**Kick-off: spaceman toy robot with light and sound**

Our online toy brand needs a small spaceman robot for children from three years. It is posed by hand, with a lamp in the chest and short sound clips. It is a cheap product, so cost comes right after safety. We plan 100,000 a year. Choice of processes and suppliers is open.

**Play**
- The head and both arms turn all the way round. The legs swing far enough to sit, at least 75 degrees forward.
- Every pose holds by itself. The figure stands unaided, also on a 5 degree slope.
- One push of a small finger, 3 N at most, starts light and sound. They stop by themselves.

**Size and mass**
- With its arms down it fits a carton space of 215 x 160 x 65 mm.
- It weighs at most 150 g with batteries.

**Safety and rough use**
- EN 71-1: nothing comes off at a 90 N pull, neither head, limbs nor small pieces.
- A child's sideways push of 20 N on a foot does no harm.
- It survives a 1 m fall onto a hard floor. Parcels get thrown, and a figure that arrives broken costs us more than it earns.
- IEC 62115: the batteries can be reached only with a tool, and no loose fastener comes away from their cover.

**Power**
- It uses replaceable batteries and draws at most 0.25 W at peak.
- Batteries put in backwards must not damage it. "Dead on arrival" is the return we fear most.

**Use**
- Indoors and dry. It carries nothing and connects to nothing.

**Design reasoning**

**What the brief asks of the structure**

Three loads size the figure: 90 N on head, arm or leg; 20 N sideways at a foot; and a 1 m fall. Holding a pose asks little. An arm of about 14.5 g, with its centre about 35 mm below the shoulder axis, needs 0.0145 × 9.81 × 0.035 = 5 mN m. A leg held straight out needs 0.0185 × 9.81 × 0.044 = 8 mN m. I estimate 13 mN m at each hip for a leaning body.

**1. Two half shells, parted through every joint axis**

Head, torso, arms and legs are each a front and a rear shell that meet at one plane, y = 0. All five joint axes lie in it, so each peg is moulded as two halves and laid into half-round seats.

The alternative is to snap finished limbs into a closed torso. The shoulder peg's 10 mm flange would have to pass a 7.25 mm hole, a stretch of 38 %, which ABS does not survive. A flange small enough to snap in could also be pulled out.

Welding the halves would save 14 screws, but a figure that fails its final test could not be opened. I screw the shells together, from behind.

**2. ABS shells, injection moulded**

ABS takes knocks better than plain polystyrene and costs little more. At 100,000 a year, moulding pays for its tools. Walls are 1.2 mm in the limbs, 1.4 mm in the torso and 1.6 mm in the helmet, with 1 degree of draft. The figure measures 192 x 142 x 56 mm, the width taken over the cuff discs. Elbows, knees and ankles are rigid, which saves joints and small pieces. The left hand is a fist, the right an open grip.

**3. Rubber makes the friction, plastic takes the load**

An interference fit of ABS in ABS would be a few hundredths of a millimetre, which moulding tolerance swallows. Instead a 7 x 2 mm O-ring sits on each peg, squeezed in a web of the torso. At 15 % squeeze the cord gives 0.3 mm, so a seat 0.1 mm off in diameter changes that by only a sixth.

| Joint | Needed | Ring, estimated |
|---|---|---|
| Neck | nothing while upright | 50 mN m |
| Shoulder | 5 mN m | 50 mN m |
| Hip, 22 % squeeze | 13 mN m | 90 mN m |

Behind the torso's wall each peg has a flange that takes the pull.
- **Shoulder:** a solid 7 mm peg. Straight out, 90 N / 38.5 mm² = 2.3 MPa.
- **Neck:** a 10 mm hollow peg with a 1.6 mm wall. 90 N / 42 mm² = 2.1 MPa.
- **Hip:** a 9 mm peg. A push of 20 N at the sole acts 87 mm below it: 20 × 87 / 71 mm³ = 25 MPa, against roughly 40 MPa at yield. The peg therefore stands on a 2.4 mm face of the thigh, and two webs tie it to the far wall.

The hips have no separate stop. The thigh meets the belt at 86.5 degrees forward and 87.5 back.

**4. Closing a torso that pushes back**

Five squeezed rings resist closing. The front shell's four outer screw bosses stand 4.5 mm proud and enter the rear tubes as spigots. They guide the shell before the rings touch at a gap of 2.7 mm and the lip at 0.8 mm. A fifth screw sits between the hip pegs, because the next pair is 15 mm above the hip axis and the hips would pry the pelvis open.

**5. Small cells and a speaker to suit them**

AAA cells are 44.5 mm long. The waist is 36 mm across, and 40 mm even if the figure grew to the full carton height. Upright, there are 27 mm between speaker and hip pegs. Three LR44 cells in a row take 16.2 mm, weigh 5.7 g and give 4.5 V.

They cannot feed an 8 ohm speaker: 3.6 V across it would draw 450 mA. A 27 mm speaker of 100 ohm draws 36 mA and 0.13 W at full peak. With 9 mA for the lamp, the cells give 45 mA × 4.5 V = 0.20 W, plus what the chip itself uses. A diode blocks reversed cells, and polarity marks are moulded into the bay's floor.

**6. All wiring stays with the rear shell**

Board, speaker, switch and cell contacts sit in the rear shell. Six leads run from one keyed plug, and none ties the two shells together. The LED stands on the board on a 5 mm spacer and reaches into the chest lens as the torso closes. Its 5.8 mm flange cannot pass the lens's 5.1 mm hole.

The button slides in the seam under the left arm and presses a 1.6 N tact switch. It has 0.4 mm of idle stroke, so that tolerances cannot hold the switch down.

**7. A battery door that keeps its screw**

Two hooks and one M2 screw hold the door. The screw's waist runs free in a 1.7 mm hole that its thread does not fall through. It goes into a steel nut, since a thread in ABS would wear with each battery change. The door's foot is unequal, so it fits one way only.

**Making**
- Twelve shells: ABS, injection moulded, gated where a neighbour hides the mark. The leg tools need a slide for the flat sole.
- Visor, badge, button, door: ABS, moulded. The visor's cavity is polished.
- Chest lens: green tinted PC, moulded.
- Two identical cell contacts: stamped from 0.25 mm spring steel, nickel plated and baked.
- Sound board: 1 mm FR4 with one copper side; it carries the voice chip, the diode and the lamp's resistor.
- Bought: leads, LED and spacer, speaker, switch, socket and plug, cells, five O-rings, sixteen 2.3 x 6 tapping screws, door screw and nut.

**Assembly and service**
1. Put the visor into the helmet front. Close head, arms and legs with their screws and roll a ring onto each peg.
2. Solder the socket, and the LED on its spacer, to the board. Stake the badge and glue the lens into the torso front.
3. Push the contacts into the torso rear from behind, then lay it on its back. Fit speaker, nut, switch and button.
4. Solder the leads, screw the board to its two posts and push the plug in.
5. Lay in head and limbs, lower the torso front and drive five screws.
6. Insert the cells, hook in the door and drive its screw. Test light, sound, joints and standing.

The buyer opens only the battery door.

**Check against the brief**

| Target | Verdict |
|---|---|
| Carton space | Met: 192 x 142 x 56 mm |
| 150 g | Met on estimate: 100 to 115 g; to be weighed |
| Head and arms all round, legs 75 degrees | Met: no stops; 86.5 degrees forward |
| Poses hold | To be tested; the ring torques are estimates |
| Stands on 5 degrees | To be tested. The soles reach 20 mm back, and the centre of mass is about 100 mm up: 11 degrees if it lies over the joint plane |
| Push of 3 N | Met: 1.6 N switch |
| Light and sound stop by themselves | To be tested with the programmed chip |
| 90 N pull | Not met at an angle, by the sums below; straight pulls are low in stress, still to be tested, as are the small pieces: the badge's two 1.8 mm pegs see 90 / 5.1 = 18 MPa |
| 20 N on a foot | To be tested; 25 MPa in the peg |
| 1 m fall | To be tested once the pegs are stronger: 33 N sideways at a sole brings the hip peg to yield |
| Tool access, captive screw | Met as assembled; that the door stays shut in a 1 m fall is to be tested |
| 0.25 W | Not shown: 0.20 W leaves the chip itself 10 mA, to be checked on its data sheet |
| Reversed cells | Met by the diode |
| Not dead on arrival | Not shown: the chip's standby drain on 120 mAh must be worked out, and the carton must keep off the button |
| Cheap | Not costed; to be done before release |

**Weak spots, all still open**
- A 90 N pull down on a hand acts 29 mm outside the shoulder face. Alone, the peg would see 90 × 28.6 / 33.7 = 76 MPa, too much for ABS. The arm has to lean on the torso across its 0.3 mm gap. Pulled sideways at the fingertips of the open hand, 80 mm below the shoulder axis, the peg alone would see 90 × 80 / 33.7 = 214 MPa. A 90 N pull sideways at a foot asks the same of the leg: alone, the hip peg would see 90 × 87 / 71 = 110 MPa. Pulled sideways at the crest, the head asks 90 × 38 / 77 = 44 MPa of the neck peg. All these pegs and the walls that hold them must be made stronger before release, and a thicker hip peg needs a taller pelvis. The model still has the 10 mm neck peg, the 7 mm shoulder pegs, the 9 mm hip pegs, and the walls and pelvis drawn for them. These joints are the first things to test.
- At constant peak, 120 mAh / 45 mA gives 2.7 hours at best; the toy brand must say if that is enough.
- The LED is red and the lens green, so the middle lights up and the ring hardly glows. A red or clear lens would cure it, if the toy brand agrees.
- The solid shoulder pegs will sink as they cool, though out of sight. Redrawn, they need a core like the hip pegs'.
- Six leads soldered by hand cost labour, which has yet to be priced.

design.py (build123d, millimetres) builds the pieces and their assembly, and ends with product, the parts list, where each made piece names the folder of its shop programs. Its other words: bodies: what moves as one, the first standing still; joins: how the copies of a body hold; joints: a tree, each at 0 in the pose drawn; holds_by: the pair that keeps a setting, or hand, or load; flexible: thin and springy; stops: copies that meet at the end of a range; followers: pushed along until they touch; cables: drawn only; order: each copy with the way it comes from, and how far; show: about six seconds of the product at work; yearly: how many are made in a year; spec: the ratings, loads, sizes and flows of such a product; turn: leaves its place by turning; tools: tool points with their payload. Part 1 of 2:

FILE: design.py
"""Spaceman toy robot, posed by hand, with a chest lamp and a sound chip."""

import math
from bisect import bisect
from collections import namedtuple
from functools import cache
from itertools import accumulate, count as count_from, product as product_of

from build123d import *


# The shells share one master model: z is the height above the floor, and all part at y = 0.
FRONT, REAR = -1, 1
ARC = "arc"
ON_BASE = (Align.CENTER, Align.CENTER, Align.MIN)
WALL, TORSO_WALL, HELMET_WALL = 1.2, 1.4, 1.6
DRAFT, RIB_DRAFT = 1.0, 0.6  # degrees
EDGE = 0.5  # radius on the edges of the armour
OVERRUN = 0.4  # a loft runs this far past the parting plane before it is trimmed
SINK = 0.45  # depth of panel lines and sunk panels

# Axes: head, arms and legs turn; elbow barrels, knee discs and ankle discs are moulded rigid
NECK_Z = 154.4
SHOULDER_X, SHOULDER_Z = 28.4, 138.7
HIP_X, HIP_Z = 10.8, 87
HIP_FORWARD, HIP_BACK = 86.5, 87.5  # the thigh meets the belt, so the figure sits
JOINT_GAP = 0.3

# Helmet: rows are z, half width, front depth, rear depth
SKULL = [(154.7, 9.3, 11, 8.9), (156.5, 11.5, 13.1, 11.1), (160, 14.1, 14.9, 13.7), (165, 15.4, 15.8, 15.3), (170, 15.7, 16, 16.2), (175, 15.4, 15.7, 16.2),
         (180, 14.4, 14.4, 15), (184, 12.6, 12.4, 13), (187.5, 9.6, 9.4, 10), (189.6, 6, 6, 6.3), (190.5, 2.8, 2.8, 3)]
VISOR = [(0, 172.2), (12.9, 171.8), (13.3, 168.3), (11.2, 163.5), (11.2, 161.2), (7.2, 159.8, ARC), (2.9, 159.3), (2.3, 160.4), (0, 160.4)]
BROW = [(0, 181.8), (7.5, 181.5), (10, 180.2), (17, 177), (17, 173), (0, 173)]
PEAK = [(0, 174.6), (12.4, 174.2), (13.4, 172.3), (0, 172.6)]
CREST = [(0, 194), (4.3, 194), (3.9, 187.6), (0, 187.6)]
CREST_SLOT = (2.4, 189.9, 190.7)  # half width, z from, z to
CHIN_GUARD = [(2.5, 160.2), (3.7, 154.9)]
CHIN_PROFILE = [(15.9, 160.2), (14, 154.9)]
CHIN_SLOTS = (156.1, 157.5, 158.9)
CROWN_LINE = (7.9, 8.7, 180.5, 194)
CREST_RISE, BROW_RISE, PEAK_RISE = 1.5, 0.55, 1.2
WINDOW_RIM, WINDOW_RISE = 1.1, 0.4
EAR_X, EAR_Z, EAR_R, EAR_LENGTH = 14.5, 174.7, 6, 3.1
EAR_NOTCHES, EAR_PITCH = 4, 1.4

# Torso
CHEST = [(96, 17.8, 11.2, 11.2), (107, 17.9, 12.2, 11.8), (112, 18.4, 12.9, 12.2), (117, 20.1, 13.9, 12.7), (122, 22.4, 14.9, 13.2), (126, 25.4, 15.5, 13.5),
         (130, 28.8, 15.8, 13.7), (135, 31.2, 15.8, 13.8), (140, 31.6, 15.2, 13.6), (144, 30.6, 14.1, 13), (147.5, 27.8, 12.4, 11.7), (150, 23.2, 10.6, 10.1),
         (152, 16.5, 8.6, 8.3), (153.3, 8.8, 6.4, 6.3)]
HIPS = [(79.2, 21.4, 3.4, 3.4), (80.6, 21.5, 6.6, 6.4), (83, 21.6, 9.3, 9), (87, 21.6, 11.3, 10.8), (92, 21.4, 12.3, 11.9), (97, 20.8, 12.9, 12.5), (102, 19.8, 13.1, 12.7), (109, 18.6, 13.1, 12.7)]
BELT_Z, CROTCH_Z = 96.6, 79.7
BELT_TOP = [(0, 101), (8, 101), (13.5, 106), (23, 107.2)]
PELVIS = [(23, BELT_Z), (13.2, BELT_Z), (HIP_X, 93), (HIP_X, CROTCH_Z), (0, CROTCH_Z)]
PECTORAL = [(0, 143, ARC), (9, 146.1), (17.3, 145.8), (19.6, 140.8), (15, 129.9), (0, 129.9)]
THROAT = [(0, 147.5, ARC), (8.2, 146.3), (0, 143.5, ARC)]
NECKLINE = [(0, 156), (13.6, 156), (13.2, 151.9), (0, 148.2, ARC)]
WING = [(25.8, 133.6), (16.5, 129.2), (9, 129.2), (7, 121), (9.8, 116.4), (17.6, 124.6, ARC), (26.3, 131.7)]
ABDOMEN = [(0, 117), (7, 117), (8.4, 115.5), (11.8, 115.9), (15, 113.6, ARC), (16.7, 110), (15.5, 103), (13, 106), (0, 110, ARC)]
STUD_PLATE = [(6.3, 121.3), (8.9, 115.9), (4.5, 115.2)]
STUDS = [(-5, 117.7), (0, 117.3), (5, 117.7)]
STUD_D, STUD_TOP, PLATE_RISE = 3.2, 15.6, 0.7
ARMHOLE_LINE = [(24.8, 134.2), (25.8, 134.6), (25.8, 145), (27.3, 146.3), (26.7, 147.1), (24.8, 145.5)]
FLANK, FLANK_RISE = [(27.3, 131.3), (18.3, 124.1), (19.7, 121.5), (17.9, 116), (27.3, 116)], 0.4  # the plate under each arm
COLLAR_R = 9.8
LAMP_Z = 130.8
MEDALLION_R, BEZEL_R, LENS_R = 11.3, 7, 6
MEDALLION_RIM, MEDALLION_TOP = 16.9, 18.3  # depths
BADGE = [(4.5, 96), (5.4, 94.2), (2.5, 91.7), (1.8, 85.6)]
BADGE_FRAME, BADGE_TOP = 0.7, 13.2
BACKPACK, BACK = [(13.3, 126), (13.3, 98.6), (6.3, 91.6)], 15  # outline and depth
POD_R, POD_TOP = 15.3, 15.5  # the round pod over the speaker

# Arms: the shoulder and the hands in figure coordinates, the rest about the elbow, splayed outward
SHOULDER = [(27.5, 129.6, 27.5, 148.4, 9.3, 9.3), (31, 127.2, 37, 149.5, 10.8, 10.8), (33.5, 125.2, 46, 145.6, 11.2, 11.2), (35, 123.6, 51.9, 134.5, 10.6, 10.6), (36, 122.4, 51.5, 122.4, 9, 9)]
SHOULDER_HEM = 123.8
PAULDRON = [(29.2, 153), (32.3, 141.8), (42.3, 137.3, ARC), (48.6, 124.3), (56, 124.3), (56, 153)]
PAULDRON_RISE, HEM_RISE = 0.9, 0.4
HEM = [(29.6, 144), (29.6, 129.6), (36.2, 124.1), (50, 124.1), (50, 125.7), (37.2, 125.7), (31.4, 130.7), (32, 144)]
RIDGE = [(34, 144), (35.7, 153.1), (46.3, 149.6, ARC), (52, 140.3), (45, 137.5)]
RIDGE_DEPTH = 3.6
ELBOW, SPLAY = (48.3, 111.3), 10
UPPER_ARM = (-8.3, 6.2, -8, 18, 6.8)  # across from and to, along from and to, depth
ARM_RIM, ARM_RIM_RISE = 1.4, 0.45  # the bead along both its edges
ELBOW_BARREL = (-12.1, 11.2, 4.3, 9)  # across from and to, radius, depth
ELBOW_LUG = ([(7.2, -7), (11.9, -7), (11.9, 3.5), (10.6, 5), (7.2, 5)], [(4, 5), (7, 3.4), (8.3, 0), (7.8, -7)])
ELBOW_ROOM = ([(-9.5, -7), (10, -7), (9.5, 0), (-9.5, 0)], 5)
FOREARM = [(-11.2, -3, 11.3, -3, 8.8, 8.8), (-11, -9, 13.2, -9, 10.3, 10.3), (-10.7, -17, 15, -17, 11.2, 11.2), (-11, -28.5, 16.2, -28.5, 11.3, 11.3)]
FOREARM_SCOOP = (-10.1, -15, 34)  # the hollow on the inner side: across, along, radius
FOREARM_TAB = ([(4.6, -6.5), (10.4, -6.5), (10.2, -0.8), (7.4, -0.8)], [(9.4, -0.8), (9.4, -6.5)], [((7.6, 9.4, 0), (7.6, 9.4, -1), (10.4, 8.4, 0))])
FOREARM_PANEL = [(-3.6, -25.5), (-2.4, -20.2), (8.6, -19.8), (12, -25.5)]
FOREARM_PLATE = [(9, -8.2), (14.3, -8.8), (17.6, -23.3), (12, -23.6)]
CUFF = [(-12, -23, 17.8, -23, 12.2, 12.2), (-11.7, -31, 16.6, -31, 12.2, 12.2), (-10.8, -39, 13.8, -39, 11.2, 11.2)]
CUFF_OUTLINE = [(-14, -24.8), (20, -25), (20, -37.2), (12, -37.2), (5, -30.6), (-14, -31.2)]
CUFF_DISC = ((13.8, -32.3), 4.5, 3.45)
# Hands: outline and depth of each joint of thumb and fingers
FIST_CORE = ([(50.6, 69), (52.2, 63.3), (56.6, 61), (63, 62.4), (66.5, 68), (64.5, 74), (57, 77)], 4.3)
FIST_WRIST = ([(47.3, 84), (49.2, 72.4), (51.2, 70.9), (62, 72), (64.3, 76), (62.5, 86)], 6.6)
FIST_FINGERS = [([(51.1, 68.8), (51.5, 67.1), (58.7, 68), (58.5, 74.2), (52.6, 73.7)], 8.3), ([(51.3, 67.8), (52.6, 63.6), (56.9, 61.5), (58.2, 68.7)], 8.7),
                ([(56.2, 61.7), (62.7, 62.9), (64.6, 65.7), (60.5, 69.6), (57.4, 68.9)], 8.2), ([(63.7, 64.8), (66, 68.1), (64.1, 73.5), (59.5, 71.5), (60, 68.4)], 8.6)]
FIST_THUMB = [([(57.2, 79), (60.2, 72.3), (64.2, 73.5), (61.8, 81.5), (58, 81.5)], 10.2), ([(58, 68.8), (60, 67.6), (62.6, 69.3), (63, 73.2), (61, 73.8), (58.5, 72.2)], 10.7)]
GRIP_WRIST = ([(47.6, 84), (48.8, 76), (63.5, 73.5), (64.8, 77), (62.5, 86)], 6.6)
GRIP_PLATE = ([(46.2, 77.6), (47.8, 75.3), (56, 74), (63.8, 70.8), (65, 74.6), (57, 79.6)], 8.8)
GRIP_FINGERS = [([(57, 75), (57.3, 66.6), (63.8, 67), (63.6, 73.5)], 8), ([(57.2, 67.7), (57.8, 61.6), (61.8, 62), (63.9, 68)], 7.6)]
GRIP_TIP = ([(54.2, 60.2), (55.3, 58.6), (62, 61.7), (61.4, 63.2), (57.6, 62.6)], 7.1)
GRIP_THUMB = [([(48.1, 77), (48.4, 66.4), (53.3, 66.3), (53.2, 76)], 5.4), ([(48.5, 67.4), (49.4, 63), (51.3, 61.2), (53.4, 61.5), (53.2, 67.3)], 5)]
FIST_PALM = ([(51.9, 68.5), (53.2, 64.1), (56.9, 62.2), (62.4, 63.4), (65.1, 68.1), (63.5, 73.2), (53.1, 73.3)], 7.7)
FIST_ROOMS = [([(53, 68.6), (54, 64.9), (57, 63.3), (61.8, 64.4), (64, 68.2), (62.7, 72), (53.9, 72)], 6.5), ([(54.3, 70), (61.5, 70), (61, 78), (54.3, 78)], 5)]
THUMB_ROOM = ([(58.7, 79.2), (60.5, 74.7), (61.8, 75), (61.8, 77), (60.8, 80.2), (59, 80.2)], 8.6)
GRIP_ROOMS = [([(58.6, 73), (59, 63.3), (60.8, 63.4), (62.4, 68), (62.3, 73)], 6.3), ([(58.9, 79), (58.9, 71), (61.9, 71), (61.9, 79)], 5),
              ([(49.8, 80), (49.9, 66.5), (50.7, 63.6), (51.9, 63.6), (51.9, 80)], 3.7)]

# Legs: armour is symmetric about a leaning centre line. Outlines are (half width, z), profiles (depth, z), facets three (half width, depth, z).
LEG_X, LEG_LEAN = 25.5, 0.072
THIGH_R, THIGH_END, THIGH_CHAMFER, KNEE_CHAMFER = 9.3, 46, 3.1, 6
THIGH_FACES = [(HIP_X + JOINT_GAP, -0.006), (14.1, 0.012), (25.1, 0.095), (28.2, 0.09)]  # x at the hip, and its rise for each mm down
THIGH_DEPTHS = {FRONT: (11.1, 11.8), REAR: (10.6, 10.3)}
THIGH_PLATE = [(24, 92.6), (29.9, 91.3), (32.4, 73), (30.2, 70.4), (24, 70.4)]
KNEE_Z, KNEE_R, KNEE_HALF = 63, 6.7, 13
ANKLE_Z, ANKLE_R, ANKLE_HALF = 13, 6.8, 19
KNEE_PLATE = ([(4.2, 69.4), (6.5, 65), (6.8, 53), (5, 50.6)], [(12, 69.3), (13.3, 68.2), (15.5, 54.8), (12.6, 51)], [((3.8, 13.3, 68.2), (4.3, 15.5, 54.8), (6.8, 12, 54))])
HEEL = ([(10.4, 28), (12.6, -2)], [(14, 25), (15.6, 23), (17, -2)], [((7, 15.6, 23), (8, 17, -2), (10.8, 11, 23)), ((0, 14, 25), (1, 14, 25), (0, 0, 26))])
INSTEP_TOP = (7.6, 0.095, [(0, 27.6), (18.2, 27), (23.7, 18.7, ARC), (30.4, 11.6), (32.2, 7), (32.2, -2), (0, -2)])  # half width at the parting plane, its fall for each mm of depth, profile
INSTEP_BASE = (12.6, 0.15, [(0, 25.6), (14.4, 25), (21.6, 14.2, ARC), (31.9, 7.3), (32.2, 5), (32.2, -2), (0, -2)])
LEG_ARMOUR = {
    "shin guard": ([(11, 56), (13.3, 35.6)], [(6, 56), (14.5, 48.3), (15.5, 42), (0, 35.6)], [((4.8, 14.5, 48.3), (5.1, 15.5, 42), (12.8, 9, 39))],
                   [(4, 56), (12, 51), (14, 43), (13.6, 38), (0, 35.6)], [((6, 12, 51), (7, 14, 43), (12.4, 8, 43))]),
    "side flap": ([(11.6, 56.3), (14.6, 32)], [(3.8, 56.3), (6.4, 52.5), (7.4, 38.6), (3.6, 32)], [], [(3.4, 56.3), (6.6, 50), (7.2, 38), (4.5, 32)], []),
    "shin": ([(10.1, 46), (10.6, 26), (9, 12)], [(12.3, 46), (17, 26), (17, 12)], [((5.5, 13.2, 42), (5.9, 16.7, 27.3), (10.2, 9.4, 42))],
             [(11.5, 46), (13, 12)], [((6, 11.5, 46), (7, 13, 12), (10.1, 8, 46))]),
    "ankle": ([(11.7, 44), (14, 8)], [(7, 44), (9.6, 22), (9.6, 8)], [((10.2, 7.3, 41.5), (11, 9.6, 22), (11.8, 5, 41.5))],
              [(6, 44), (9, 8)], [((10.2, 6, 44), (12, 9, 8), (11.7, 4.5, 44))]),
    "foot": ([(12.6, 18.6), (15.8, 12.4), (16.2, -2)], [(7.5, 18.2), (32.6, 7.4), (35.3, 3), (35.3, -2)],
             [((7.4, 32.6, 7.4), (10.3, 35.3, 3), (12, 7.5, 18.2)), ((10.3, 35.3, 3), (15.8, 6, 11), (10.5, 35.3, -2))],
             [(8, 18.2), (17.6, 14), (19.2, 5), (19.2, -2)], [((10.5, 19.2, 5), (15.9, 7, 5), (9.2, 17.6, 14))]),
    "sole": ([(16.9, 8.6), (17.4, -2)], [(4.5, 8.5), (35.9, 2.5), (36.1, -2)], [((10.9, 36, 0), (17.3, 4.5, 0), (10.8, 35.9, 2.5))],
             [(4.5, 8.5), (19.8, 4), (20, -2)], [((11.6, 20, 0), (17.3, 6, 0), (11.5, 19.8, 4))]),
}  # outline, then profile and facets of the front and of the rear

# Seams and screws
LIP, LIP_HEIGHT, LIP_PLAY = 0.5, 0.8, 0.1
RIB, RIB_DROP = 1, 2  # thickness, and how far a tie rib stays below the rim
SCREW_D, SCREW_LENGTH, SCREW_SEAT = 2.3, 6, 1.4
PILOT_D, BOSS_D, CLEAR_D, RECESS_D = 1.8, 4.6, 2.5, 4.8  # for a 2.3 tapping screw
PIN_D, PIN_LENGTH = 2, 3
# The torso's front bosses go on as spigots into the rear tubes. They enter at a gap of 4.5, the rings touch at 2.7 and the lip at 0.8.
SPIGOT, SPIGOT_PLAY, LEAD_IN = 4.5, 0.15, 0.4
HELMET_SCREW = (0, 177.8)
TORSO_SCREWS = [(17, 144.8), (15.2, 101.8)]  # and mirrored
PELVIS_SCREW, PELVIS_TIE = (0, 84.7), 5.6  # it keeps the pelvis shut between the hip pegs; its ribs start this deep, behind their rings
ARM_SCREWS, ARM_PIN = [(42, 136), (52.7, 97)], (56, 81)
LEG_SCREWS, LEG_PIN = [(20.4, 76.5), (23.3, 31)], (21.9, 50)

# Friction joints: a flanged peg turns in the torso's wall, and a web squeezes the O-ring on its end.
# At 15 % squeeze a ring holds about 50 mN m, at 22 % about 90; an arm's weight asks 5, and the leaning body 13 of each hip.
# Fields: where the axis meets the torso's face, the way in, diameter, flange diameter, depth to the flange, depth to the groove, squeeze
Peg = namedtuple("Peg", "at way d flange_d flange_at groove_at squeeze")
NECK_PEG = Peg((0, NECK_Z), (0, -1), 10, 13, 2, 3.5, 0.15)
SHOULDER_PEG = Peg((SHOULDER_X, SHOULDER_Z), (-1, 0), 7, 10, 2.5, 4, 0.15)
HIP_PEG = Peg((HIP_X, HIP_Z), (-1, 0), 9, 11.2, 2.5, 4.2, 0.22)  # 20 N sideways at the foot bends it with 25 MPa
RING_D, RING_CORD, GROOVE, KEEPER_D, KEEPER = 7, 2, 2.5, 8.6, 1.2  # O-ring 7 x 2, its groove and the bead that keeps it on
PEG_PLAY, PEG_WALL, PEG_ROOT, HELMET_FLOOR = 0.25, 1.6, 7, 2.2
LIMB_FACE, LIMB_FACE_D, TORSO_FACE = 2.4, 17, 2.3  # the thick walls of limb and torso round the pegs of shoulder and hip
THIGH_FACE_END = 71  # the thigh's thick wall runs down past the place where it meets the belt
WEB, RING_WEB, GUSSET_Z = 1.1, 1.6, 6.6
HIP_CORE_D, HIP_BLEND, HIP_WEB_Z, THIGH_WEB_Z = 2.4, 0.6, 7.6, 3.3  # the core against sink, the cone at the peg's root, and webs from the axis
VISOR_SINK, VISOR_BACK, VISOR_BAND = 0.7, 2.9, (158.4, 173.5)
VISOR_RIBS, VISOR_RIB_X = (161.8, 168), 10.8

# Lamp, board and badge (depths from the parting plane)
LED_D, LED_SEAT, LED_SPACER = 5, 5.1, 5  # a 5 mm LED on its spacer; the dome stands 0.3 clear in the lens
LENS_SEAT, LENS_FLANGE_R, LENS_FLANGE, LENS_SKIRT, LIGHT_TUBE = 16.3, 7, 1.1, 3, 10.4
BOARD_DEPTH, BOARD_T, BOARD_CORNER = 4, 1, 1.5  # it stands on two posts of the rear shell
BOARD = [(19.5, 9.5), (-19.5, 9.5), (-19.5, 1), (-15.5, 1), (-11, -6.5), (19.5, -6.5)]  # about the LED, seen from behind; the notch clears the switch
BOARD_SCREW, LED_PITCH, LED_HOLE = (16.5, 5.2), 2.54, 0.9
SOCKET_AT, WAYS, WAY_PITCH, WAY_HOLE = (8.5, -2), 6, 1.25, 0.5  # the row of pins of a keyed 1.25 mm wire-to-board connector
SOCKET_WIDE, SOCKET_HIGH, SOCKET_BACK, SOCKET_MOUTH = 9.25, 3.4, 0.75, 4.45  # back and mouth from the pins
PLUG_WIDE, PLUG_HIGH, PLUG_NOSE, PLUG_GRIP, PLUG_TIGHT = 8, 2.2, 3.2, 1, 0.04
BADGE_SEAT, BADGE_T = 12.2, 1.1
BADGE_PEGS, BADGE_PEG_D, BADGE_BACK = (90.2, 94), 1.8, 9.3

# Speaker, switch and cells
SPEAKER_Z, SPEAKER_D, SPEAKER_SEAT, SPEAKER_RIM, SPEAKER_T = 133.5, 27, 13.3, 1.6, 5  # a 27 mm speaker
SOUND_HOLE, SOUND_RINGS = 1.5, [(0, 1), (4.2, 6), (8.4, 12)]
BUTTON_AT, BUTTON_SLOPE = (22.3, 122.05), 30
BUTTON_D, BUTTON_OUT = 3.4, 4.5
BUTTON_STOP, BUTTON_FLANGE_D, BUTTON_FLANGE, BUTTON_PLAY = 1.9, 5.4, 1.9, 0.25  # pin and flange are both guided, over 4.2
BUTTON_FREE = 0.4  # idle stroke, so that no stack of tolerances holds the switch down
SWITCH, SWITCH_BODY, PLUNGER_D, PLUNGER_OUT, SWITCH_LEGS, SWITCH_TRAVEL = 6, 3.5, 3.5, 0.8, 5, 0.25  # a 6 x 6 x 4.3 tact switch with two radial leads
SWITCH_PLAY = 0.12  # to each side
CELL_D, CELL_T, CELLS = 11.6, 5.4, 3  # IEC LR44
CELL_Y, CELL_Z = 7.3, 107.5
BAY_HALF, BAY_WIDE, BAY_FLOOR, BAY_WALL = 10.1, 12.1, 1.3, 1.2
SCOOP, SCOOP_TOP, SCOOP_FLOOR = (0, 5.4), 116.2, 4.5  # a nail gets under two cells, and each keeps half its wall
MARK_X, MARK, MARK_LINE, MARK_DEEP = 4.5, 4, 0.8, 0.3  # polarity marks in the floor of the bay
CONTACT_T, CONTACT_WIDE, CONTACT_TOP, CONTACT_SLOT = 0.25, 10, 5.9, 0.31  # the slot closes on the plate toward the floor
BARB, BARB_BITE = 0.15, 0.12  # the plate fills its slot, and each barb digs into the wall
FRAME_WIDE, FRAME_END, FRAME_SLOT = 8, -11.5, 1.5  # the plate runs on through a slot in the floor, to the tongue's root
TAIL_WIDE, TAIL_END, TAIL_HOLE, TAIL_HOLE_Y = 3, -14.5, 1.2, -13
# Each tongue bears with its crest on the cells' axis, within the 3.8 minus flat of IEC 60086-2, and ends in a ramp toward the door.
# Tongue and frame spring together: it is pressed back 1.5, and still 0.9 by three cells of the least height.
TONGUE_WIDE, TONGUE_LENGTH, TONGUE_GAP, TONGUE_R, TONGUE_ANGLE, TONGUE_FREE = 3.4, 9, 0.5, 1, 11, 9
RAMP, CREST_ANGLE = 2.8, 37
DOOR_HALF, DOOR_TOP, DOOR_KNEE, DOOR_BOTTOM, DOOR_CORNER, DOOR_T, DOOR_PLAY = 11.4, 116.4, 99.6, 93.2, 1, 1.5, 0.2
DOOR_FOOT = (5, -3.5)  # unequal, so that it goes in one way only
DOOR_SCREW_Z, DOOR_LUG_D, DOOR_LUG = 97, 6.4, 1.2
HOOK_X, HOOK_HALF, HOOK = 8.6, 1.5, 1.2
# The door's screw is captive (IEC 62115): it is driven once through the narrow hole, and then its waist runs free there.
DOOR_SCREW_D, DOOR_SCREW_LENGTH, DOOR_THREAD, WAIST_D, DOOR_HOLE_D = 2, 6, 2.4, 1.5, 1.7
# Its nut lies behind a wall of the rear shell, and a post of the front shell keeps it in its pocket.
NUT_FLATS, NUT_T, NUT_WALL, NUT_BOSS_D, NUT_PLAY = 4, 1.6, 2.4, 7.2, 0.1  # ISO 4032 M2
NUT_POST = [(0, 2.2), (2.2, 2.2), (2.2, -0.7), (1.25, -0.7), (1.25, 1.25), (0, 1.25)]  # half its section, about the screw


# ---------------------------------------------------------------- forms that a half shell is built from
# Outlines are (x, z) points seen from the front; a point that ends in ARC is the middle of an arc.
# Depth is measured from the parting plane y = 0 toward the side's own face.


def both_sides(half):
    """A symmetric outline from its half at x >= 0, given from the top down."""
    return [*half, *flipped(p for p in reversed(half) if p[0])]


def flipped(outline):
    return [(-p[0], *p[1:]) for p in outline]


def box_outline(x0, x1, z0, z1):
    return [(x0, z0), (x1, z0), (x1, z1), (x0, z1)]


def outline_wire(outline, y, grow=0.0):
    flat = [Vector(p[0], p[1]) for p in outline]
    turn = math.copysign(1, sum(a.cross(b).Z for a, b in zip(flat, flat[1:] + flat[:1])))
    points = []
    for before, here, after in zip(flat[-1:] + flat[:-1], flat, flat[1:] + flat[:1]):
        m, n = (way.normalized().cross(Vector(0, 0, turn)) for way in (here - before, after - here))
        moved = here + (m + n) * (grow / max(1 + m.dot(n), 0.3))
        points.append(Vector(moved.X, y, moved.Y))
    edges = []
    for k, p in enumerate(outline):
        if ARC in p:
            edges.append(Edge.make_three_point_arc(points[k - 1], points[k], points[(k + 1) % len(points)]))
        elif ARC not in outline[k - 1]:
            edges.append(Edge.make_line(points[k - 1], points[k]))
    return Wire(edges)


def prism(outline, side, start=-1.0, stop=22.0, grow=0.0, draft=DRAFT, true_at=0.0):
    """An outline drawn out from depth start to stop. It narrows with depth; a negative draft widens it, for a pocket."""
    solid = Solid.extrude(Face(outline_wire(outline, side * start, grow)), (0, side * (stop - start), 0))
    walls = [f for f in solid.faces() if abs(f.normal_at().Y) < 0.5]
    return solid.draft(walls, Plane((0, side * true_at, 0), z_dir=(0, side, 0)), draft) if draft else solid


def post(x, z, d, side, start, stop, draft=0.0):
    """A round boss or hole, d across at depth start, that widens with depth."""
    at = Plane((x, side * start, z), z_dir=(0, side, 0))
    if not draft:
        return Solid.make_cylinder(d / 2, stop - start, at)
    return Solid.make_cone(d / 2, d / 2 + (stop - start) * math.tan(math.radians(draft)), stop - start, at)


def half(solid, side):
    return solid.split(Plane((0, 0, 0), z_dir=(0, side, 0)), Keep.TOP)


def block(outline, profile, side, inset=0.0, facets=(), edge=EDGE):
    """A faceted plate of armour: a drafted outline, cut to a side profile of (depth, z) points and by facets through three (x, depth, z) points, its edges rounded.
    An arc in the profile is a hollow."""
    edge = 0 if inset else edge
    inside = Vector(sum(p[0] for p in outline) / len(outline), 0, sum(p[1] for p in outline) / len(outline))
    solid = prism(outline, side, -2, max(p[0] for p in profile) + 1, -inset - edge)
    for corners in [*(((0, *a), (1, *a), (0, *b)) for a, b in zip(profile, profile[1:]) if ARC not in a + b), *facets]:
        a, b, c = (Vector(x, side * d, z) for x, d, z in corners)
        normal = (b - a).cross(c - a).normalized()
        normal *= math.copysign(1, normal.dot(a - inside))
        solid = solid.split(Plane(a - normal * (inset + edge), z_dir=normal), Keep.BOTTOM)
    for k in [k for k, p in enumerate(profile) if ARC in p]:
        arc = Edge.make_three_point_arc(*((0, side * p[0], p[1]) for p in profile[k - 1:k + 2]))
        solid = solid.cut(Solid.make_cylinder(arc.radius + inset + edge, 80, Plane(arc.arc_center, x_dir=(0, side, 0), z_dir=(1, 0, 0)))).solid()
    return half(solid.offset_3d(None, edge, kind=Kind.ARC) if edge else solid, side)


def pad(outline, depth, side, inset=0.0, edge=EDGE):
    return block(outline, [(depth, 0), (depth, 1)], side, inset, edge=edge)


def barrel(profile, at, way, side, turn=0):
    """Half of a turned form: (along, radius) points about an axis that lies in the parting plane. With a turn, only that sector of it."""
    frame = Plane((at[0], 0, at[1]), x_dir=(way[0], 0, way[1]), z_dir=(0, -1, 0))
    axis = Axis(frame.origin, frame.x_dir)
    face = (frame * Face(outline_wire(profile, 0).rotate(Axis.X, -90))).rotate(axis, 90 * side)
    return half(Solid.revolve(face, -side * (90 + turn if turn else 360), axis), side)


def bore(at, way, d, start, stop, side):
    """A half-round channel with slightly coned ends."""
    return barrel([(start - 0.03 * d, 0), (start, d / 2), (stop, d / 2), (stop + 0.03 * d, 0)], at, way, side)


def turned(profile, at=Plane.XY):
    """A whole turned form from (radius, height) points about the z axis of at."""
    return at * Solid.revolve(Face(outline_wire(profile, 0)), 360, Axis.Z)


def disc(at, way, radius, length, side, inset=0.0):
    """A false pivot: a short barrel with a rounded rim and a domed face."""
    r, top = radius - inset, length - inset
    rim = [(top - 0.7, r)] if inset else [(top - 1.3, r), (top - 0.85, r - 0.18, ARC), (top - 0.62, r - 0.62)]
    return barrel([(-2.2, 0), (-2, r), *rim, (top - 0.17, r / 2, ARC), (top, 0)], at, way, side)


def section(a, b, depth, full, side, lean):
    """Half a superellipse from a to b; full is 2 for an ellipse and 4 for a rounded box."""
    wide, high, slope = (b - a).length / 2, depth + OVERRUN, math.tan(math.radians(2 * DRAFT))
    fine = []
    for k in range(201):
        rise = high * math.sin(k * math.pi / 200) ** (2 / full) if 0 < k < 200 else 0
        fine.append(complex(math.copysign(abs(math.cos(k * math.pi / 200)) ** (2 / full), k - 100) * (wide - slope * rise), rise))
    run = [0, *accumulate(abs(q - p) for p, q in zip(fine, fine[1:]))]
    spots = [(bisect(run, s := run[-1] * k / 14) - 1, s) for k in range(1, 14)]
    flat = [fine[0], *(fine[i] + (fine[i + 1] - fine[i]) * (s - run[i]) / (run[i + 1] - run[i]) for i, s in spots), fine[-1]]
    middle, across, up = (a + b) / 2, (b - a).normalized(), Vector(0, side, 0) + lean
    points = [middle + across * p.real + up * (p.imag - OVERRUN) for p in flat]
    ways = [(across * slope + up * way) * (run[-1] / 14) for way in (1, -1)]
    return Wire([Edge.make_spline(points, ways, parameters=list(range(15)), scale=False), Edge.make_line(points[-1], points[0])])


def even(rows, count):
    """Rows at even steps, on smooth curves through the given ones."""
    steps = [(math.dist(p[:2], q[:2]) + math.dist(p[2:4], q[2:4])) / 2 + abs(p[4] - q[4]) / 2 for p, q in zip(rows, rows[1:])]
    rates = [[(v - u) / h for u, v in zip(p, q)] for p, q, h in zip(rows, rows[1:], steps)]
    slopes = [rates[0], *([(u * k + v * h) / (h + k) for u, v in zip(p, q)] for p, q, h, k in zip(rates, rates[1:], steps, steps[1:])), rates[-1]]
    out = []
    for i in range(count):
        s, k = i * sum(steps) / (count - 1), 0
        while k < len(steps) - 1 and s > steps[k]:
            s, k = s - steps[k], k + 1
        t, h = s / steps[k], steps[k]
        out.append([(1 + 2 * t) * (1 - t) ** 2 * u + t * (1 - t) ** 2 * h * p + t * t * (3 - 2 * t) * v + t * t * (t - 1) * h * q
                    for u, v, p, q in zip(rows[k], rows[k + 1], slopes[k], slopes[k + 1])])
    return out


def body(rows, full, side, grow=0.0, count=12):
    """A smooth half body through rows (x, z, x, z, front depth, rear depth): the two ends of each section and its height.
    grow moves the whole surface outward."""
    rows = even(rows, count)
    ends = [[Vector(r[k], 0, r[k + 1]) for r in rows] for k in (0, 2)]
    depths = [r[4 if side == FRONT else 5] for r in rows]
    wires = []
    for i, depth in enumerate(depths):
        j, k = max(i - 1, 0), min(i + 1, count - 1)
        across = (ends[1][i] - ends[0][i]).normalized()
        step = (ends[0][k] + ends[1][k] - ends[0][j] - ends[1][j]) / 2
        ahead = (step - across * step.dot(across)).normalized()
        slope = (depths[k] - depths[j]) / step.dot(ahead)
        moves = []
        for rail, way in zip(ends, (-1, 1)):
            out = (rail[k] - rail[j]).normalized().cross(Vector(0, 1, 0))
            moves.append(out * (grow * math.copysign(1, way * out.dot(across))))
        depth += grow * math.hypot(1, slope) + slope * (moves[0] + moves[1]).dot(ahead) / 2
        lean = ahead * (math.tan(math.radians(DRAFT)) * (1 - 2 * i / (count - 1)))
        if depth > 1:
            wires.append(section(ends[0][i] + moves[0], ends[1][i] + moves[1], depth, full, side, lean))
    return half(Solid.make_loft(wires), side)


def softened(solid, radius):
    """A panel that was cut from a smooth body, or the cutter of a sunk one, with the edges of its curved face rounded."""
    solid = solid.solid()
    edges = [e for f in solid.faces().filter_by(GeomType.BSPLINE) for e in f.edges()]
    return solid.fillet(radius, [e for e in edges if abs(e.center().Y) > 0.01])


def upright(rows):
    """Rows of a symmetric body from (z, half width, front depth, rear depth)."""
    return [(-wide, z, wide, z, front, rear) for z, wide, front, rear in rows]


# ---------------------------------------------------------------- what all shells share: pegs, bosses, ribs and the seam


def facing(x, z, side, depth=0.0):
    return Plane((x, side * depth, z), x_dir=(-side, 0, 0), z_dir=(0, side, 0))


def peg_length(joint):
    return joint.groove_at + GROOVE + KEEPER


def along(joint, depth):
    """The point on a joint's axis, so far in from the torso's face."""
    return tuple(p + depth * u for p, u in zip(joint.at, joint.way))


def ring_centre(joint):
    return along(joint, joint.groove_at + GROOVE / 2)


def peg(joint, side):
    """Half of a joint's peg: journal, the flange that keeps it in the torso, the ring's groove and the bead."""
    at, way, d, flange_d, flange_at, groove_at, _ = joint
    bead, end = groove_at + GROOVE, peg_length(joint)
    return barrel([(-1.4, 0), (-1.2, d / 2), (flange_at, d / 2), (flange_at + 0.07, flange_d / 2), (groove_at - 0.12, flange_d / 2), (groove_at, RING_D / 2), (bead, RING_D / 2),
                   (bead + 0.05, KEEPER_D / 2), (end - 0.6, KEEPER_D / 2), (end - 0.1, KEEPER_D / 2 - 0.6), (end, 0)], at, way, side)


def peg_core(joint, side, core_d=0.0):
    """The hollow of a peg; with core_d, only a narrow one that ends inside the flange."""
    wide, narrow = (core_d / 2,) * 2 if core_d else (joint.d / 2 - PEG_WALL, RING_D / 2 - PEG_WALL)
    end = joint.groove_at - WALL if core_d else peg_length(joint) - WALL - 0.2
    step = [(joint.flange_at - 0.3, wide), (joint.flange_at, narrow)] if wide > narrow else []
    return barrel([(-4.1, 0), (-4, wide), *step, (end - 0.1, narrow), (end, 0)], joint.at, joint.way, side)


def root_cone(joint, side, play=0.0):
    """The blend between a peg and its limb; with play, the countersink that takes it."""
    r, out = (joint.d + play) / 2, JOINT_GAP + 0.3
    return barrel([(-out - 0.1, 0), (-out, r + HIP_BLEND + 0.3), (HIP_BLEND - JOINT_GAP + 0.3, r - 0.3), (HIP_BLEND - JOINT_GAP + 0.4, 0)], joint.at, joint.way, side)


def seats(joint, side):
    """A peg's journal in the wall, and its ring's seat in the web with a flared mouth that does not nip the ring."""
    d, (x, z) = RING_D + 2 * RING_CORD * (1 - joint.squeeze), ring_centre(joint)
    wide, high = (RING_WEB, d / 2 + 0.3) if joint.way[0] else (d / 2 + 0.3, RING_WEB)
    return [bore(joint.at, joint.way, joint.d + PEG_PLAY, -1, joint.flange_at + 0.3, side), bore((x, z), joint.way, d, -RING_WEB / 2 - 0.1, RING_WEB / 2 + 0.1, side),
            prism(box_outline(x - wide, x + wide, z - high, z + high), side, -0.5, 1.8, draft=20)]


def rib(x0, x1, z0, z1, side, start=0.0):
    return prism(box_outline(x0, x1, z0, z1), side, start or -1, draft=-RIB_DRAFT, true_at=start)


def core_pin(d, at):
    """A drafted hole down a boss, with a lead-in."""
    r, deep = d / 2, 24
    return turned([(0, -2), (r + 0.35, -2), (r + 0.35, 0), (r, 0.4), (r - deep * math.tan(math.radians(RIB_DRAFT)), deep), (0, deep)], at)


def screw_boss(x, z, side, reach=(0, 0)):
    """In a front shell the boss with its pilot hole, in a rear one the tube round the screw's recess; a rib ties it to the walls, reach to either side."""
    boss = post(x, z, BOSS_D, side, -1, 22, RIB_DRAFT) if side == FRONT else post(x, z, RECESS_D + 2 * 1.2, side, -1, 22, DRAFT)
    if any(reach):
        boss = boss.fuse(rib(x - reach[0], x + reach[1], z - RIB / 2, z + RIB / 2, side, RIB_DROP))
    return boss.cut(core_pin(PILOT_D, facing(x, z, side))) if side == FRONT else boss


def long_boss(x, z, side, proud, chamfer):
    """A boss with a pilot hole that stands proud of the parting plane."""
    r, at, deep = BOSS_D / 2, facing(x, z, side, -proud), 22
    return turned([(0, 0), (r - chamfer, 0), (r, 1.5 * chamfer), (r + deep * math.tan(math.radians(RIB_DRAFT)), deep), (0, deep)], at).cut(core_pin(PILOT_D, at))


def spigot_socket(x, z):
    r = (BOSS_D + SPIGOT_PLAY) / 2
    mouth = r + SPIGOT * math.tan(math.radians(RIB_DRAFT))
    return turned([(0, 0), (mouth + LEAD_IN, 0), (mouth, 1.5 * LEAD_IN), (r, SPIGOT), (0, SPIGOT)], facing(x, z, REAR))


def screw_recess(x, z, sunk=0.0):
    r, top, start = RECESS_D / 2, 22, -0.1 if sunk else -1
    return turned([(0, start), (CLEAR_D / 2, start), (CLEAR_D / 2, SCREW_SEAT), (r, SCREW_SEAT), (r + top * math.tan(math.radians(DRAFT)), top), (0, top)], facing(x, z, REAR, sunk))


def pin_boss(x, z, side):
    """The post that carries a locating pin, or the socket that takes it."""
    if side == FRONT:
        return post(x, z, PIN_D + 0.6, side, -1, 22, RIB_DRAFT)
    return post(x, z, PIN_D + 2.2, side, -1, 22, RIB_DRAFT).cut(core_pin(PIN_D + 0.1, facing(x, z, side)))


def pin(x, z):
    r = PIN_D / 2
    return turned([(0, -0.5), (r, -0.5), (r - 0.05, PIN_LENGTH - 0.5), (r - 0.4, PIN_LENGTH), (0, PIN_LENGTH)], facing(x, z, REAR))


def widened(rim, by):
    """The face inside an outline that is moved outward."""
    edges = rim.offset_2d(by, Kind.ARC).edges()
    return Face(Wire([Edge.make_spline(e.positions([k / 16 for k in range(17)])) if e.geom_type == GeomType.OFFSET else e for e in edges]))


def seam(room, gaps, side):
    """The lip along the rim of a front shell, or the rebate for it in the rear one. room is the front shell's; the lip is broken at the gaps, (x, z, diameter)."""
    edges = [e for f in room.faces().filter_by(Plane.XZ) if abs(f.center().Y) < 1e-4 for e in f.edges()]
    rim = Wire([e for e in edges if edges.count(e) == 1])
    play = LIP_PLAY if side == REAR else 0
    band = widened(rim, LIP + play) - (widened(rim, -play) if play else Face(rim))
    band -= [Face(Wire.make_circle(d / 2 - 2 * play, facing(x, z, side))) for x, z, d in gaps]
    return [Solid.extrude(face, (0, LIP_HEIGHT + play, 0)) for face in band.faces()]


def half_shell(outside, inside, proud=()):
    with BuildPart() as shell:
        add(outside)
        add(inside, mode=Mode.SUBTRACT)
        if proud:
            add(proud)
    return shell.part


# ---------------------------------------------------------------- helmet


@cache
def skull(side, grow=0.0):
    return body(upright(SKULL), 2.15, side, grow, 14)


@cache
def helmet_skin(side):
    with BuildPart() as skin:
        add(skull(side))
        line = softened(half(prism(box_outline(*CROWN_LINE), side, draft=-0.6), side) - skull(side, -0.3), 0.3)
        add([line, line.mirror(Plane.YZ)], mode=Mode.SUBTRACT)
        add(softened(skull(side, CREST_RISE) & prism(both_sides(CREST), side), 0.8))
        add([disc((way * EAR_X, EAR_Z), (way, 0), EAR_R, EAR_LENGTH, side) for way in (-1, 1)])
        if side == FRONT:
            add(softened(skull(side, BROW_RISE) & prism(both_sides(BROW), side), 0.8))
            add(softened(skull(side, PEAK_RISE) & prism(both_sides(PEAK), side, true_at=12), 0.6))
            add(softened(skull(side, WINDOW_RISE) & prism(both_sides(VISOR), side, 1, grow=WINDOW_RIM, true_at=9), 0.35))
            add(block(both_sides(CHIN_GUARD), CHIN_PROFILE, side, edge=0.3))
            (d1, z1), (d0, z0) = CHIN_PROFILE
            slots = [prism(box_outline(-1.8, 1.8, z - 0.3, z + 0.3), side, d0 + (d1 - d0) * (z - z0) / (z1 - z0) - 0.45, 17, draft=-10, true_at=15) for z in CHIN_SLOTS]
            slots.append(prism(box_outline(-CREST_SLOT[0], CREST_SLOT[0], *CREST_SLOT[1:]), side, 6.3, 12, draft=-3, true_at=6))
            for way, k in product_of((-1, 1), range(EAR_NOTCHES)):
                z = EAR_Z + (k - (EAR_NOTCHES - 1) / 2) * EAR_PITCH
                slots.append(prism(box_outline(way * 15.8, way * 18.5, z - 0.25, z + 0.25), side, 4.9, 7, draft=-6, true_at=5))
            add(slots, mode=Mode.SUBTRACT)
    return skin.part


# ---------------------------------------------------------------- torso


@cache
def chest(side, grow=0.0):
    return body(upright(CHEST), 2.7, side, grow, 18)


def trunk(side, inset=0.0):
    """The chest between the two shoulder faces and above the belt."""
    return chest(side, -inset) & prism(box_outline(-SHOULDER_X, SHOULDER_X, BELT_Z + 0.2, 160), side, grow=-inset)


def hips(side, inset=0.0):
    top = BELT_TOP if side == FRONT else [(0, BELT_TOP[-2][1]), *BELT_TOP[-2:]]
    return body(upright(HIPS), 2.8, side, -inset, 12) & prism(both_sides(top + PELVIS), side, grow=-inset)


@cache
def torso_skin(side):
    with BuildPart() as skin:
        add(trunk(side))
        floor = chest(side, -SINK)
        add(half(prism(both_sides(NECKLINE), side, draft=-DRAFT, true_at=8), side) - floor, mode=Mode.SUBTRACT)
        if side == FRONT:
            wing, armhole, throat, abdomen = (softened(prism(outline, side, 1, draft=-DRAFT, true_at=12) - floor, radius) for outline, radius in
                                              ((WING, 0.7), (ARMHOLE_LINE, 0.3), (both_sides(THROAT), 0.5), (both_sides(ABDOMEN), 0.7)))
            add([wing, armhole, wing.mirror(Plane.YZ), armhole.mirror(Plane.YZ), throat, abdomen], mode=Mode.SUBTRACT)
        flank = softened(chest(side, FLANK_RISE) & prism(FLANK, side), 0.3)
        add([flank, flank.mirror(Plane.YZ), softened(hips(side), 0.9)])
        add(barrel([(-6, 0), (-6, COLLAR_R), (-0.6, COLLAR_R), (-0.25, COLLAR_R - 0.35), (0, 0)], (0, NECK_Z), (0, 1), side))
        if side == REAR:
            add(pad(both_sides(BACKPACK), BACK, side, edge=1))
            add(turned([(0, 5), (POD_R + 0.2, 5), (POD_R, POD_TOP - 1), (POD_R - 0.3, POD_TOP - 0.3, ARC), (POD_R - 1, POD_TOP), (0, POD_TOP)], facing(0, SPEAKER_Z, side)))
        else:
            add([softened(chest(side, PLATE_RISE) & prism(both_sides(outline), side, true_at=13), 0.8) for outline in (PECTORAL, STUD_PLATE)])
            add(turned([(0, 12), (MEDALLION_R + 0.1, 12), (MEDALLION_R, MEDALLION_RIM - 0.6), (MEDALLION_R - 0.7, MEDALLION_RIM - 0.5), (MEDALLION_R - 0.9, MEDALLION_RIM),
                        (BEZEL_R + 1.9, MEDALLION_TOP - 0.45, ARC), (BEZEL_R + 0.2, MEDALLION_TOP), (BEZEL_R - 0.2, MEDALLION_TOP - 0.6), (0, MEDALLION_TOP - 0.6)], facing(0, LAMP_Z, side)))
            r = STUD_D / 2
            add([turned([(0, 13), (r + 0.2, 13), (r, STUD_TOP - 0.6), (r - 0.5, STUD_TOP), (r - 0.8, STUD_TOP), (0.3, STUD_TOP - 0.4), (0, STUD_TOP - 0.4)], facing(x, z, side)) for x, z in STUDS])
            add(prism(both_sides(BADGE), side, 9.5, BADGE_TOP, BADGE_FRAME, draft=15, true_at=BADGE_TOP))
    return skin.part


# ---------------------------------------------------------------- arms, drawn as the left one

AT_ELBOW = Location((ELBOW[0], 0, ELBOW[1]), (0, -SPLAY, 0))


@cache
def shoulder(side, grow=0.0):
    limits = box_outline(SHOULDER_X + JOINT_GAP, 60, SHOULDER_HEM, 160)
    return body(SHOULDER, 3.2, side, grow, 9) & prism(limits, side, grow=min(grow, 0))


def ridge(side, inset=0.0):
    solid = prism(RIDGE, side, -1, RIDGE_DEPTH - inset, -inset, draft=6)
    return half(solid if inset else solid.fillet(0.8, [e for e in solid.edges() if side * e.center().Y > 0]), side)


def elbow_barrel(side, inset=0.0):
    start, stop, r, depth = ELBOW_BARREL
    solid = body([(u, inset - r, u, r - inset, depth - inset, depth - inset) for u in (start + inset, stop - inset)], 2.9, side, count=2)
    return solid if inset else solid.fillet(0.9, [e for e in solid.edges() if e.bounding_box().size.Y > 1])


def upper_arm(side, inset=0.0):
    u0, u1, v0, v1, depth = UPPER_ARM
    if inset:
        return pad(box_outline(u0, u1, v0, v1), depth, side, inset)
    panel = prism(box_outline(u0 + ARM_RIM, u1 - ARM_RIM, v0 - 1, v1 + 1), side, depth, depth + 1, draft=-30, true_at=depth)
    return pad(box_outline(u0, u1, v0, v1), depth + ARM_RIM_RISE, side, edge=0.7) - panel


def forearm(side, grow=0.0):
    u, v, r = FOREARM_SCOOP
    return body(FOREARM, 3.8, side, grow, 6) - post(u - r, v, 2 * (r - grow), side, -1, 14, 2 * DRAFT)


def cuff(side, inset=0.0):
    solid = body(CUFF, 4, side, -inset, 4) & prism(CUFF_OUTLINE, side, grow=-inset)
    return solid if inset else softened(solid, 0.8)


def arm_forms(side, inset=0.0):
    """The solids of an arm without its hand; with an inset, the rooms inside them."""
    at, radius, length = CUFF_DISC
    local = [upper_arm(side, inset), elbow_barrel(side, inset),
             block(*ELBOW_LUG, side, inset, edge=1.2),
             forearm(side, -inset) & prism(box_outline(-20, 20, -40, FOREARM[0][1]), side, grow=-inset) if inset else forearm(side),
             pad(FOREARM_PLATE, 4.6, side, inset, edge=0.7), cuff(side, inset),
             disc(at, (math.cos(math.radians(SPLAY)), -math.sin(math.radians(SPLAY))), radius, length, side, inset)]
    if inset:
        local.append(pad(*ELBOW_ROOM, side, edge=0))
    return [shoulder(side, -inset), ridge(side, inset), *(AT_ELBOW * solid for solid in local)]


@cache
def arm_skin(side):
    with BuildPart() as skin:
        add(arm_forms(side))
        add(softened(body(SHOULDER, 3.2, side, PAULDRON_RISE, 9) & prism(PAULDRON, side), 0.7))
        if side == FRONT:
            add(softened(body(SHOULDER, 3.2, side, HEM_RISE, 9) & prism(HEM, side, true_at=9), 0.35))
            add(AT_ELBOW * block(*FOREARM_TAB[:2], side, facets=FOREARM_TAB[2]))
            add(AT_ELBOW * softened(forearm(side, 0.5) & prism(FOREARM_PANEL, side, true_at=11), 0.7))
    return skin.part


@cache
def hand_skin(side, fist):
    joints = [FIST_WRIST, FIST_CORE, FIST_PALM, *FIST_FINGERS, *FIST_THUMB * (side == FRONT)] if fist else [GRIP_WRIST, GRIP_PLATE, *GRIP_FINGERS, GRIP_TIP, *GRIP_THUMB]
    with BuildPart() as skin:
        add([pad(outline, depth, side, edge=0.7) for outline, depth in joints])
    return skin.part


# ---------------------------------------------------------------- legs, drawn as the left one


def on_leg(wide, z):
    return LEG_X - LEG_LEAN * z + wide


def armour(widths, profile, facets, side, inset=0.0):
    outline = [(on_leg(wide, z), z) for wide, z in both_sides(widths)]
    planes = [[(on_leg(way * wide, z), depth, z) for wide, depth, z in facet] for facet in facets for way in (-1, 1)]
    return block(outline, profile, side, inset, planes)


def thigh(side, inset=0.0):
    """Round about the hip at the top, with a wide chamfer down both edges."""
    wires = []
    for (x, lean), chamfer, way in zip(THIGH_FACES, (THIGH_CHAMFER, 0, 0, THIGH_CHAMFER), (1, 1, -1, -1)):
        less = inset + chamfer - (0.6 * inset if chamfer else 0)
        x += way * inset * (1 if chamfer else 0.4)
        profile = [((THIGH_R - less) * math.sin(a), HIP_Z + (THIGH_R - less) * math.cos(a)) for a in map(math.radians, (1, 42, 83))]
        profile[0] = (0, profile[0][1])
        more = KNEE_CHAMFER - chamfer if chamfer else 0
        profile += [(THIGH_DEPTHS[side][0] - less - more / 4, 68), (THIGH_DEPTHS[side][1] - less - more, THIGH_END + inset), (0, THIGH_END + inset - 1)]
        p = [Vector(x + lean * (HIP_Z - z) + way * depth * math.tan(math.radians(DRAFT)), side * depth, z) for depth, z in profile]
        wires.append(Wire([Edge.make_three_point_arc(*p[:3]), Edge.make_three_point_arc(*p[2:5]), Edge.make_line(p[4], p[5]), Edge.make_line(p[5], p[0])]))
    solid = Solid.make_loft(wires, ruled=True)
    return solid if inset else solid.fillet(1.2, [e for e in solid.edges() if e.center().Z > THIGH_END + 2 and e.bounding_box().size.Y > 0.1])


def instep(inset=0.0):
    """The hollow ramp from shin to toe, with a twisted facet down each side."""
    wires = []
    for way, (wide, fall, profile) in zip((-1, -1, 1, 1), (INSTEP_BASE, INSTEP_TOP, INSTEP_TOP, INSTEP_BASE)):
        flat = outline_wire([(-2 if p[0] == 0 else p[0], *p[1:]) for p in profile], 0, -inset)
        wide -= inset * (1 if profile is INSTEP_BASE[2] else 0.4)
        shear = Matrix([[-way * fall, 1, -LEG_LEAN, LEG_X + way * wide], [FRONT, 0, 0, 0], [0, 0, 1, 0], [0, 0, 0, 1]])
        wires.append(flat.transform_geometry(shear))
    return half(Solid.make_loft(wires, ruled=True), FRONT)

def leg_forms(side, inset=0.0):
    """The solids of a leg; with an inset, the rooms inside them."""
    forms = [thigh(side, inset), block(THIGH_PLATE, [(3, 92.6), (5.4, 89.5), (5.4, 73.5), (3.4, 70.4)], side, inset, [((28.6, 5.4, 89.5), (30.7, 5.4, 74), (30.1, 3.6, 89.5))])]
    for name, (widths, front, front_facets, rear, rear_facets) in LEG_ARMOUR.items():
        if name != "sole" or not inset:  # the welt of the sole is solid
            forms.append(armour(widths, *((front, front_facets) if side == FRONT else (rear, rear_facets)), side, inset))
    forms += [armour(*KNEE_PLATE, side, inset), instep(inset)] if side == FRONT else [armour(*HEEL, side, inset)]
    for way in (-1, 1):
        forms.append(disc((on_leg(way * (KNEE_HALF - 4), KNEE_Z), KNEE_Z + way * 0.4), (way, way * LEG_LEAN / 2), KNEE_R, 4, side, inset))
        forms.append(disc((on_leg(way * (ANKLE_HALF - 7), 0), ANKLE_Z), (way, 0), ANKLE_R, 7, side, inset))
    return forms


@cache
def leg_skin(side):
    with BuildPart() as skin:
        add(leg_forms(side))
        split(bisect_by=Plane.XY, keep=Keep.TOP)
    return skin.part


# ---------------------------------------------------------------- the shells: each is its outside, which the cavity forms, less its inside, which the core forms


@cache
def helmet_room(side):
    with BuildPart() as room:
        add(skull(side, -HELMET_WALL) & prism(box_outline(-20, 20, SKULL[0][0] + HELMET_FLOOR, 194), side))
        add([disc((way * EAR_X, EAR_Z), (way, 0), EAR_R, EAR_LENGTH, side, HELMET_WALL) for way in (-1, 1)])
    return room.part


@cache
def helmet(side):
    lip = seam(helmet_room(FRONT), [(0, NECK_Z, NECK_PEG.d + 1)], side)
    with BuildPart() as outside:
        add(helmet_skin(side))
        add(peg(NECK_PEG, side))
        if side == FRONT:
            add(prism(both_sides(VISOR), side, 3, draft=-DRAFT, true_at=9) - skull(side, -HELMET_WALL - 0.3), mode=Mode.SUBTRACT)
        else:
            add(screw_recess(*HELMET_SCREW), mode=Mode.SUBTRACT)
    with BuildPart() as inside:
        add(helmet_room(side))
        add(peg_core(NECK_PEG, side))
        add(screw_boss(*HELMET_SCREW, side), mode=Mode.SUBTRACT)
        if side == REAR:
            add([rib(way * VISOR_RIB_X, way * 17, z - WEB / 2, z + WEB / 2, side) for way in (-1, 1) for z in VISOR_RIBS], mode=Mode.SUBTRACT)  # these hold the visor's ends
    return (outside.part, [inside.part], lip) if side == FRONT else (outside.part, [inside.part, *lip], [])


def make_helmet_front():
    return half_shell(*helmet(FRONT))


def make_helmet_rear():
    return half_shell(*helmet(REAR))


@cache
def visor():
    with BuildPart() as outside:
        add(skull(FRONT, -VISOR_SINK) & prism(both_sides(VISOR), FRONT, grow=-0.2, true_at=9))
        add(skull(FRONT, -HELMET_WALL - 0.1) & prism(box_outline(-20, 20, *VISOR_BAND), FRONT))
    return outside.part, [skull(FRONT, -VISOR_BACK)], []


def make_visor():
    return half_shell(*visor())


BUTTON_WAY = (math.cos(math.radians(BUTTON_SLOPE)), -math.sin(math.radians(BUTTON_SLOPE)))
AT_BUTTON = Location((BUTTON_AT[0], 0, BUTTON_AT[1]), (0, BUTTON_SLOPE, 0))  # its x points out along the button
PLUNGER_TIP = -BUTTON_STOP - BUTTON_FLANGE - BUTTON_FREE
BUTTON_TRAVEL = BUTTON_FREE + SWITCH_TRAVEL
SWITCH_FACE = PLUNGER_TIP - PLUNGER_OUT
SWITCH_BACK = SWITCH_FACE - SWITCH_BODY
DOOR_SEAT = BACK - DOOR_T
DOOR_SIDE = [(DOOR_HALF - DOOR_CORNER, DOOR_TOP), (DOOR_HALF, DOOR_TOP - DOOR_CORNER), (DOOR_HALF, DOOR_KNEE)]
DOOR = [*DOOR_SIDE, *((x, DOOR_BOTTOM) for x in DOOR_FOOT), *flipped(reversed(DOOR_SIDE))]
PACK_ROOM = (TORSO_WALL - BACKPACK[0][0], BACKPACK[0][0] - TORSO_WALL, DOOR_TOP + TORSO_WALL, BACKPACK[0][1] - TORSO_WALL)
LUG_SEAT = DOOR_SEAT - DOOR_LUG
NUT_SEAT = LUG_SEAT - NUT_WALL
BOARD_POSTS = [(way * BOARD_SCREW[0], LAMP_Z + BOARD_SCREW[1]) for way in (1, -1)]


def guide_pocket(start, stop, wide, side):
    """A square pocket along the button, with a rib for its floor."""
    return prism(box_outline(start, stop, -wide, wide), side, 0, 16, draft=RIB_DRAFT, true_at=wide) - rib(start - 1, stop + 1, -RIB / 2, RIB / 2, side, wide)


def switch_pocket(side):
    """The walls that hold the switch and guide the button's flange, then the ways through them."""
    wide = SWITCH / 2 + SWITCH_PLAY
    pockets = [guide_pocket(SWITCH_BACK - SWITCH_PLAY, SWITCH_FACE + SWITCH_PLAY, wide, side), guide_pocket(SWITCH_FACE + WEB, -BUTTON_STOP, (BUTTON_FLANGE_D + BUTTON_PLAY) / 2, side)]
    ways = [bore((0, 0), (1, 0), BUTTON_FLANGE_D + BUTTON_PLAY - 0.02, SWITCH_FACE - 0.3, SWITCH_FACE + 1.3, side), bore((0, 0), (1, 0), BUTTON_D + BUTTON_PLAY, -BUTTON_STOP - 0.2, 1, side),
            *(bore((0, way * SWITCH_LEGS / 2), (1, 0), 1.1, SWITCH_BACK - 1.5, SWITCH_BACK + 0.3, side) for way in (-1, 1))]
    return [AT_BUTTON * (rib(SWITCH_BACK - WEB, -0.9, -wide - 1, wide + 1, side) - pockets)], [AT_BUTTON * way for way in ways]


def nut_pocket():
    """The hexagon that keeps the door's nut from turning, with a flared mouth."""
    r, mouth = (NUT_FLATS + NUT_PLAY) / math.sqrt(3), NUT_SEAT - NUT_T
    corners = [(r * math.cos(k * math.pi / 3), DOOR_SCREW_Z + r * math.sin(k * math.pi / 3)) for k in range(6)]
    return [prism(corners, REAR, mouth - 0.2, NUT_SEAT, true_at=NUT_SEAT), prism(corners, REAR, mouth - 0.2, mouth + 0.6, draft=30, true_at=mouth + LEAD_IN)]


def nut_post():
    """A channel that reaches from the front shell to the door's nut, and takes the push of the screwdriver."""
    tip = NUT_SEAT - NUT_T - 2 * NUT_PLAY
    return prism([(x, DOOR_SCREW_Z + z) for x, z in both_sides(NUT_POST)], FRONT, -tip, 14, draft=-RIB_DRAFT, true_at=-tip)


def mirrored(joint):
    at, way = flipped([joint.at, joint.way])
    return joint._replace(at=at, way=way)


@cache
def torso_room(side):
    with BuildPart() as room:
        add([trunk(side, TORSO_WALL), hips(side, TORSO_WALL)])
        add(bore((0, NECK_Z), (0, 1), 2 * (COLLAR_R - TORSO_WALL), -7, -TORSO_WALL - 0.4, side))
    return room.part
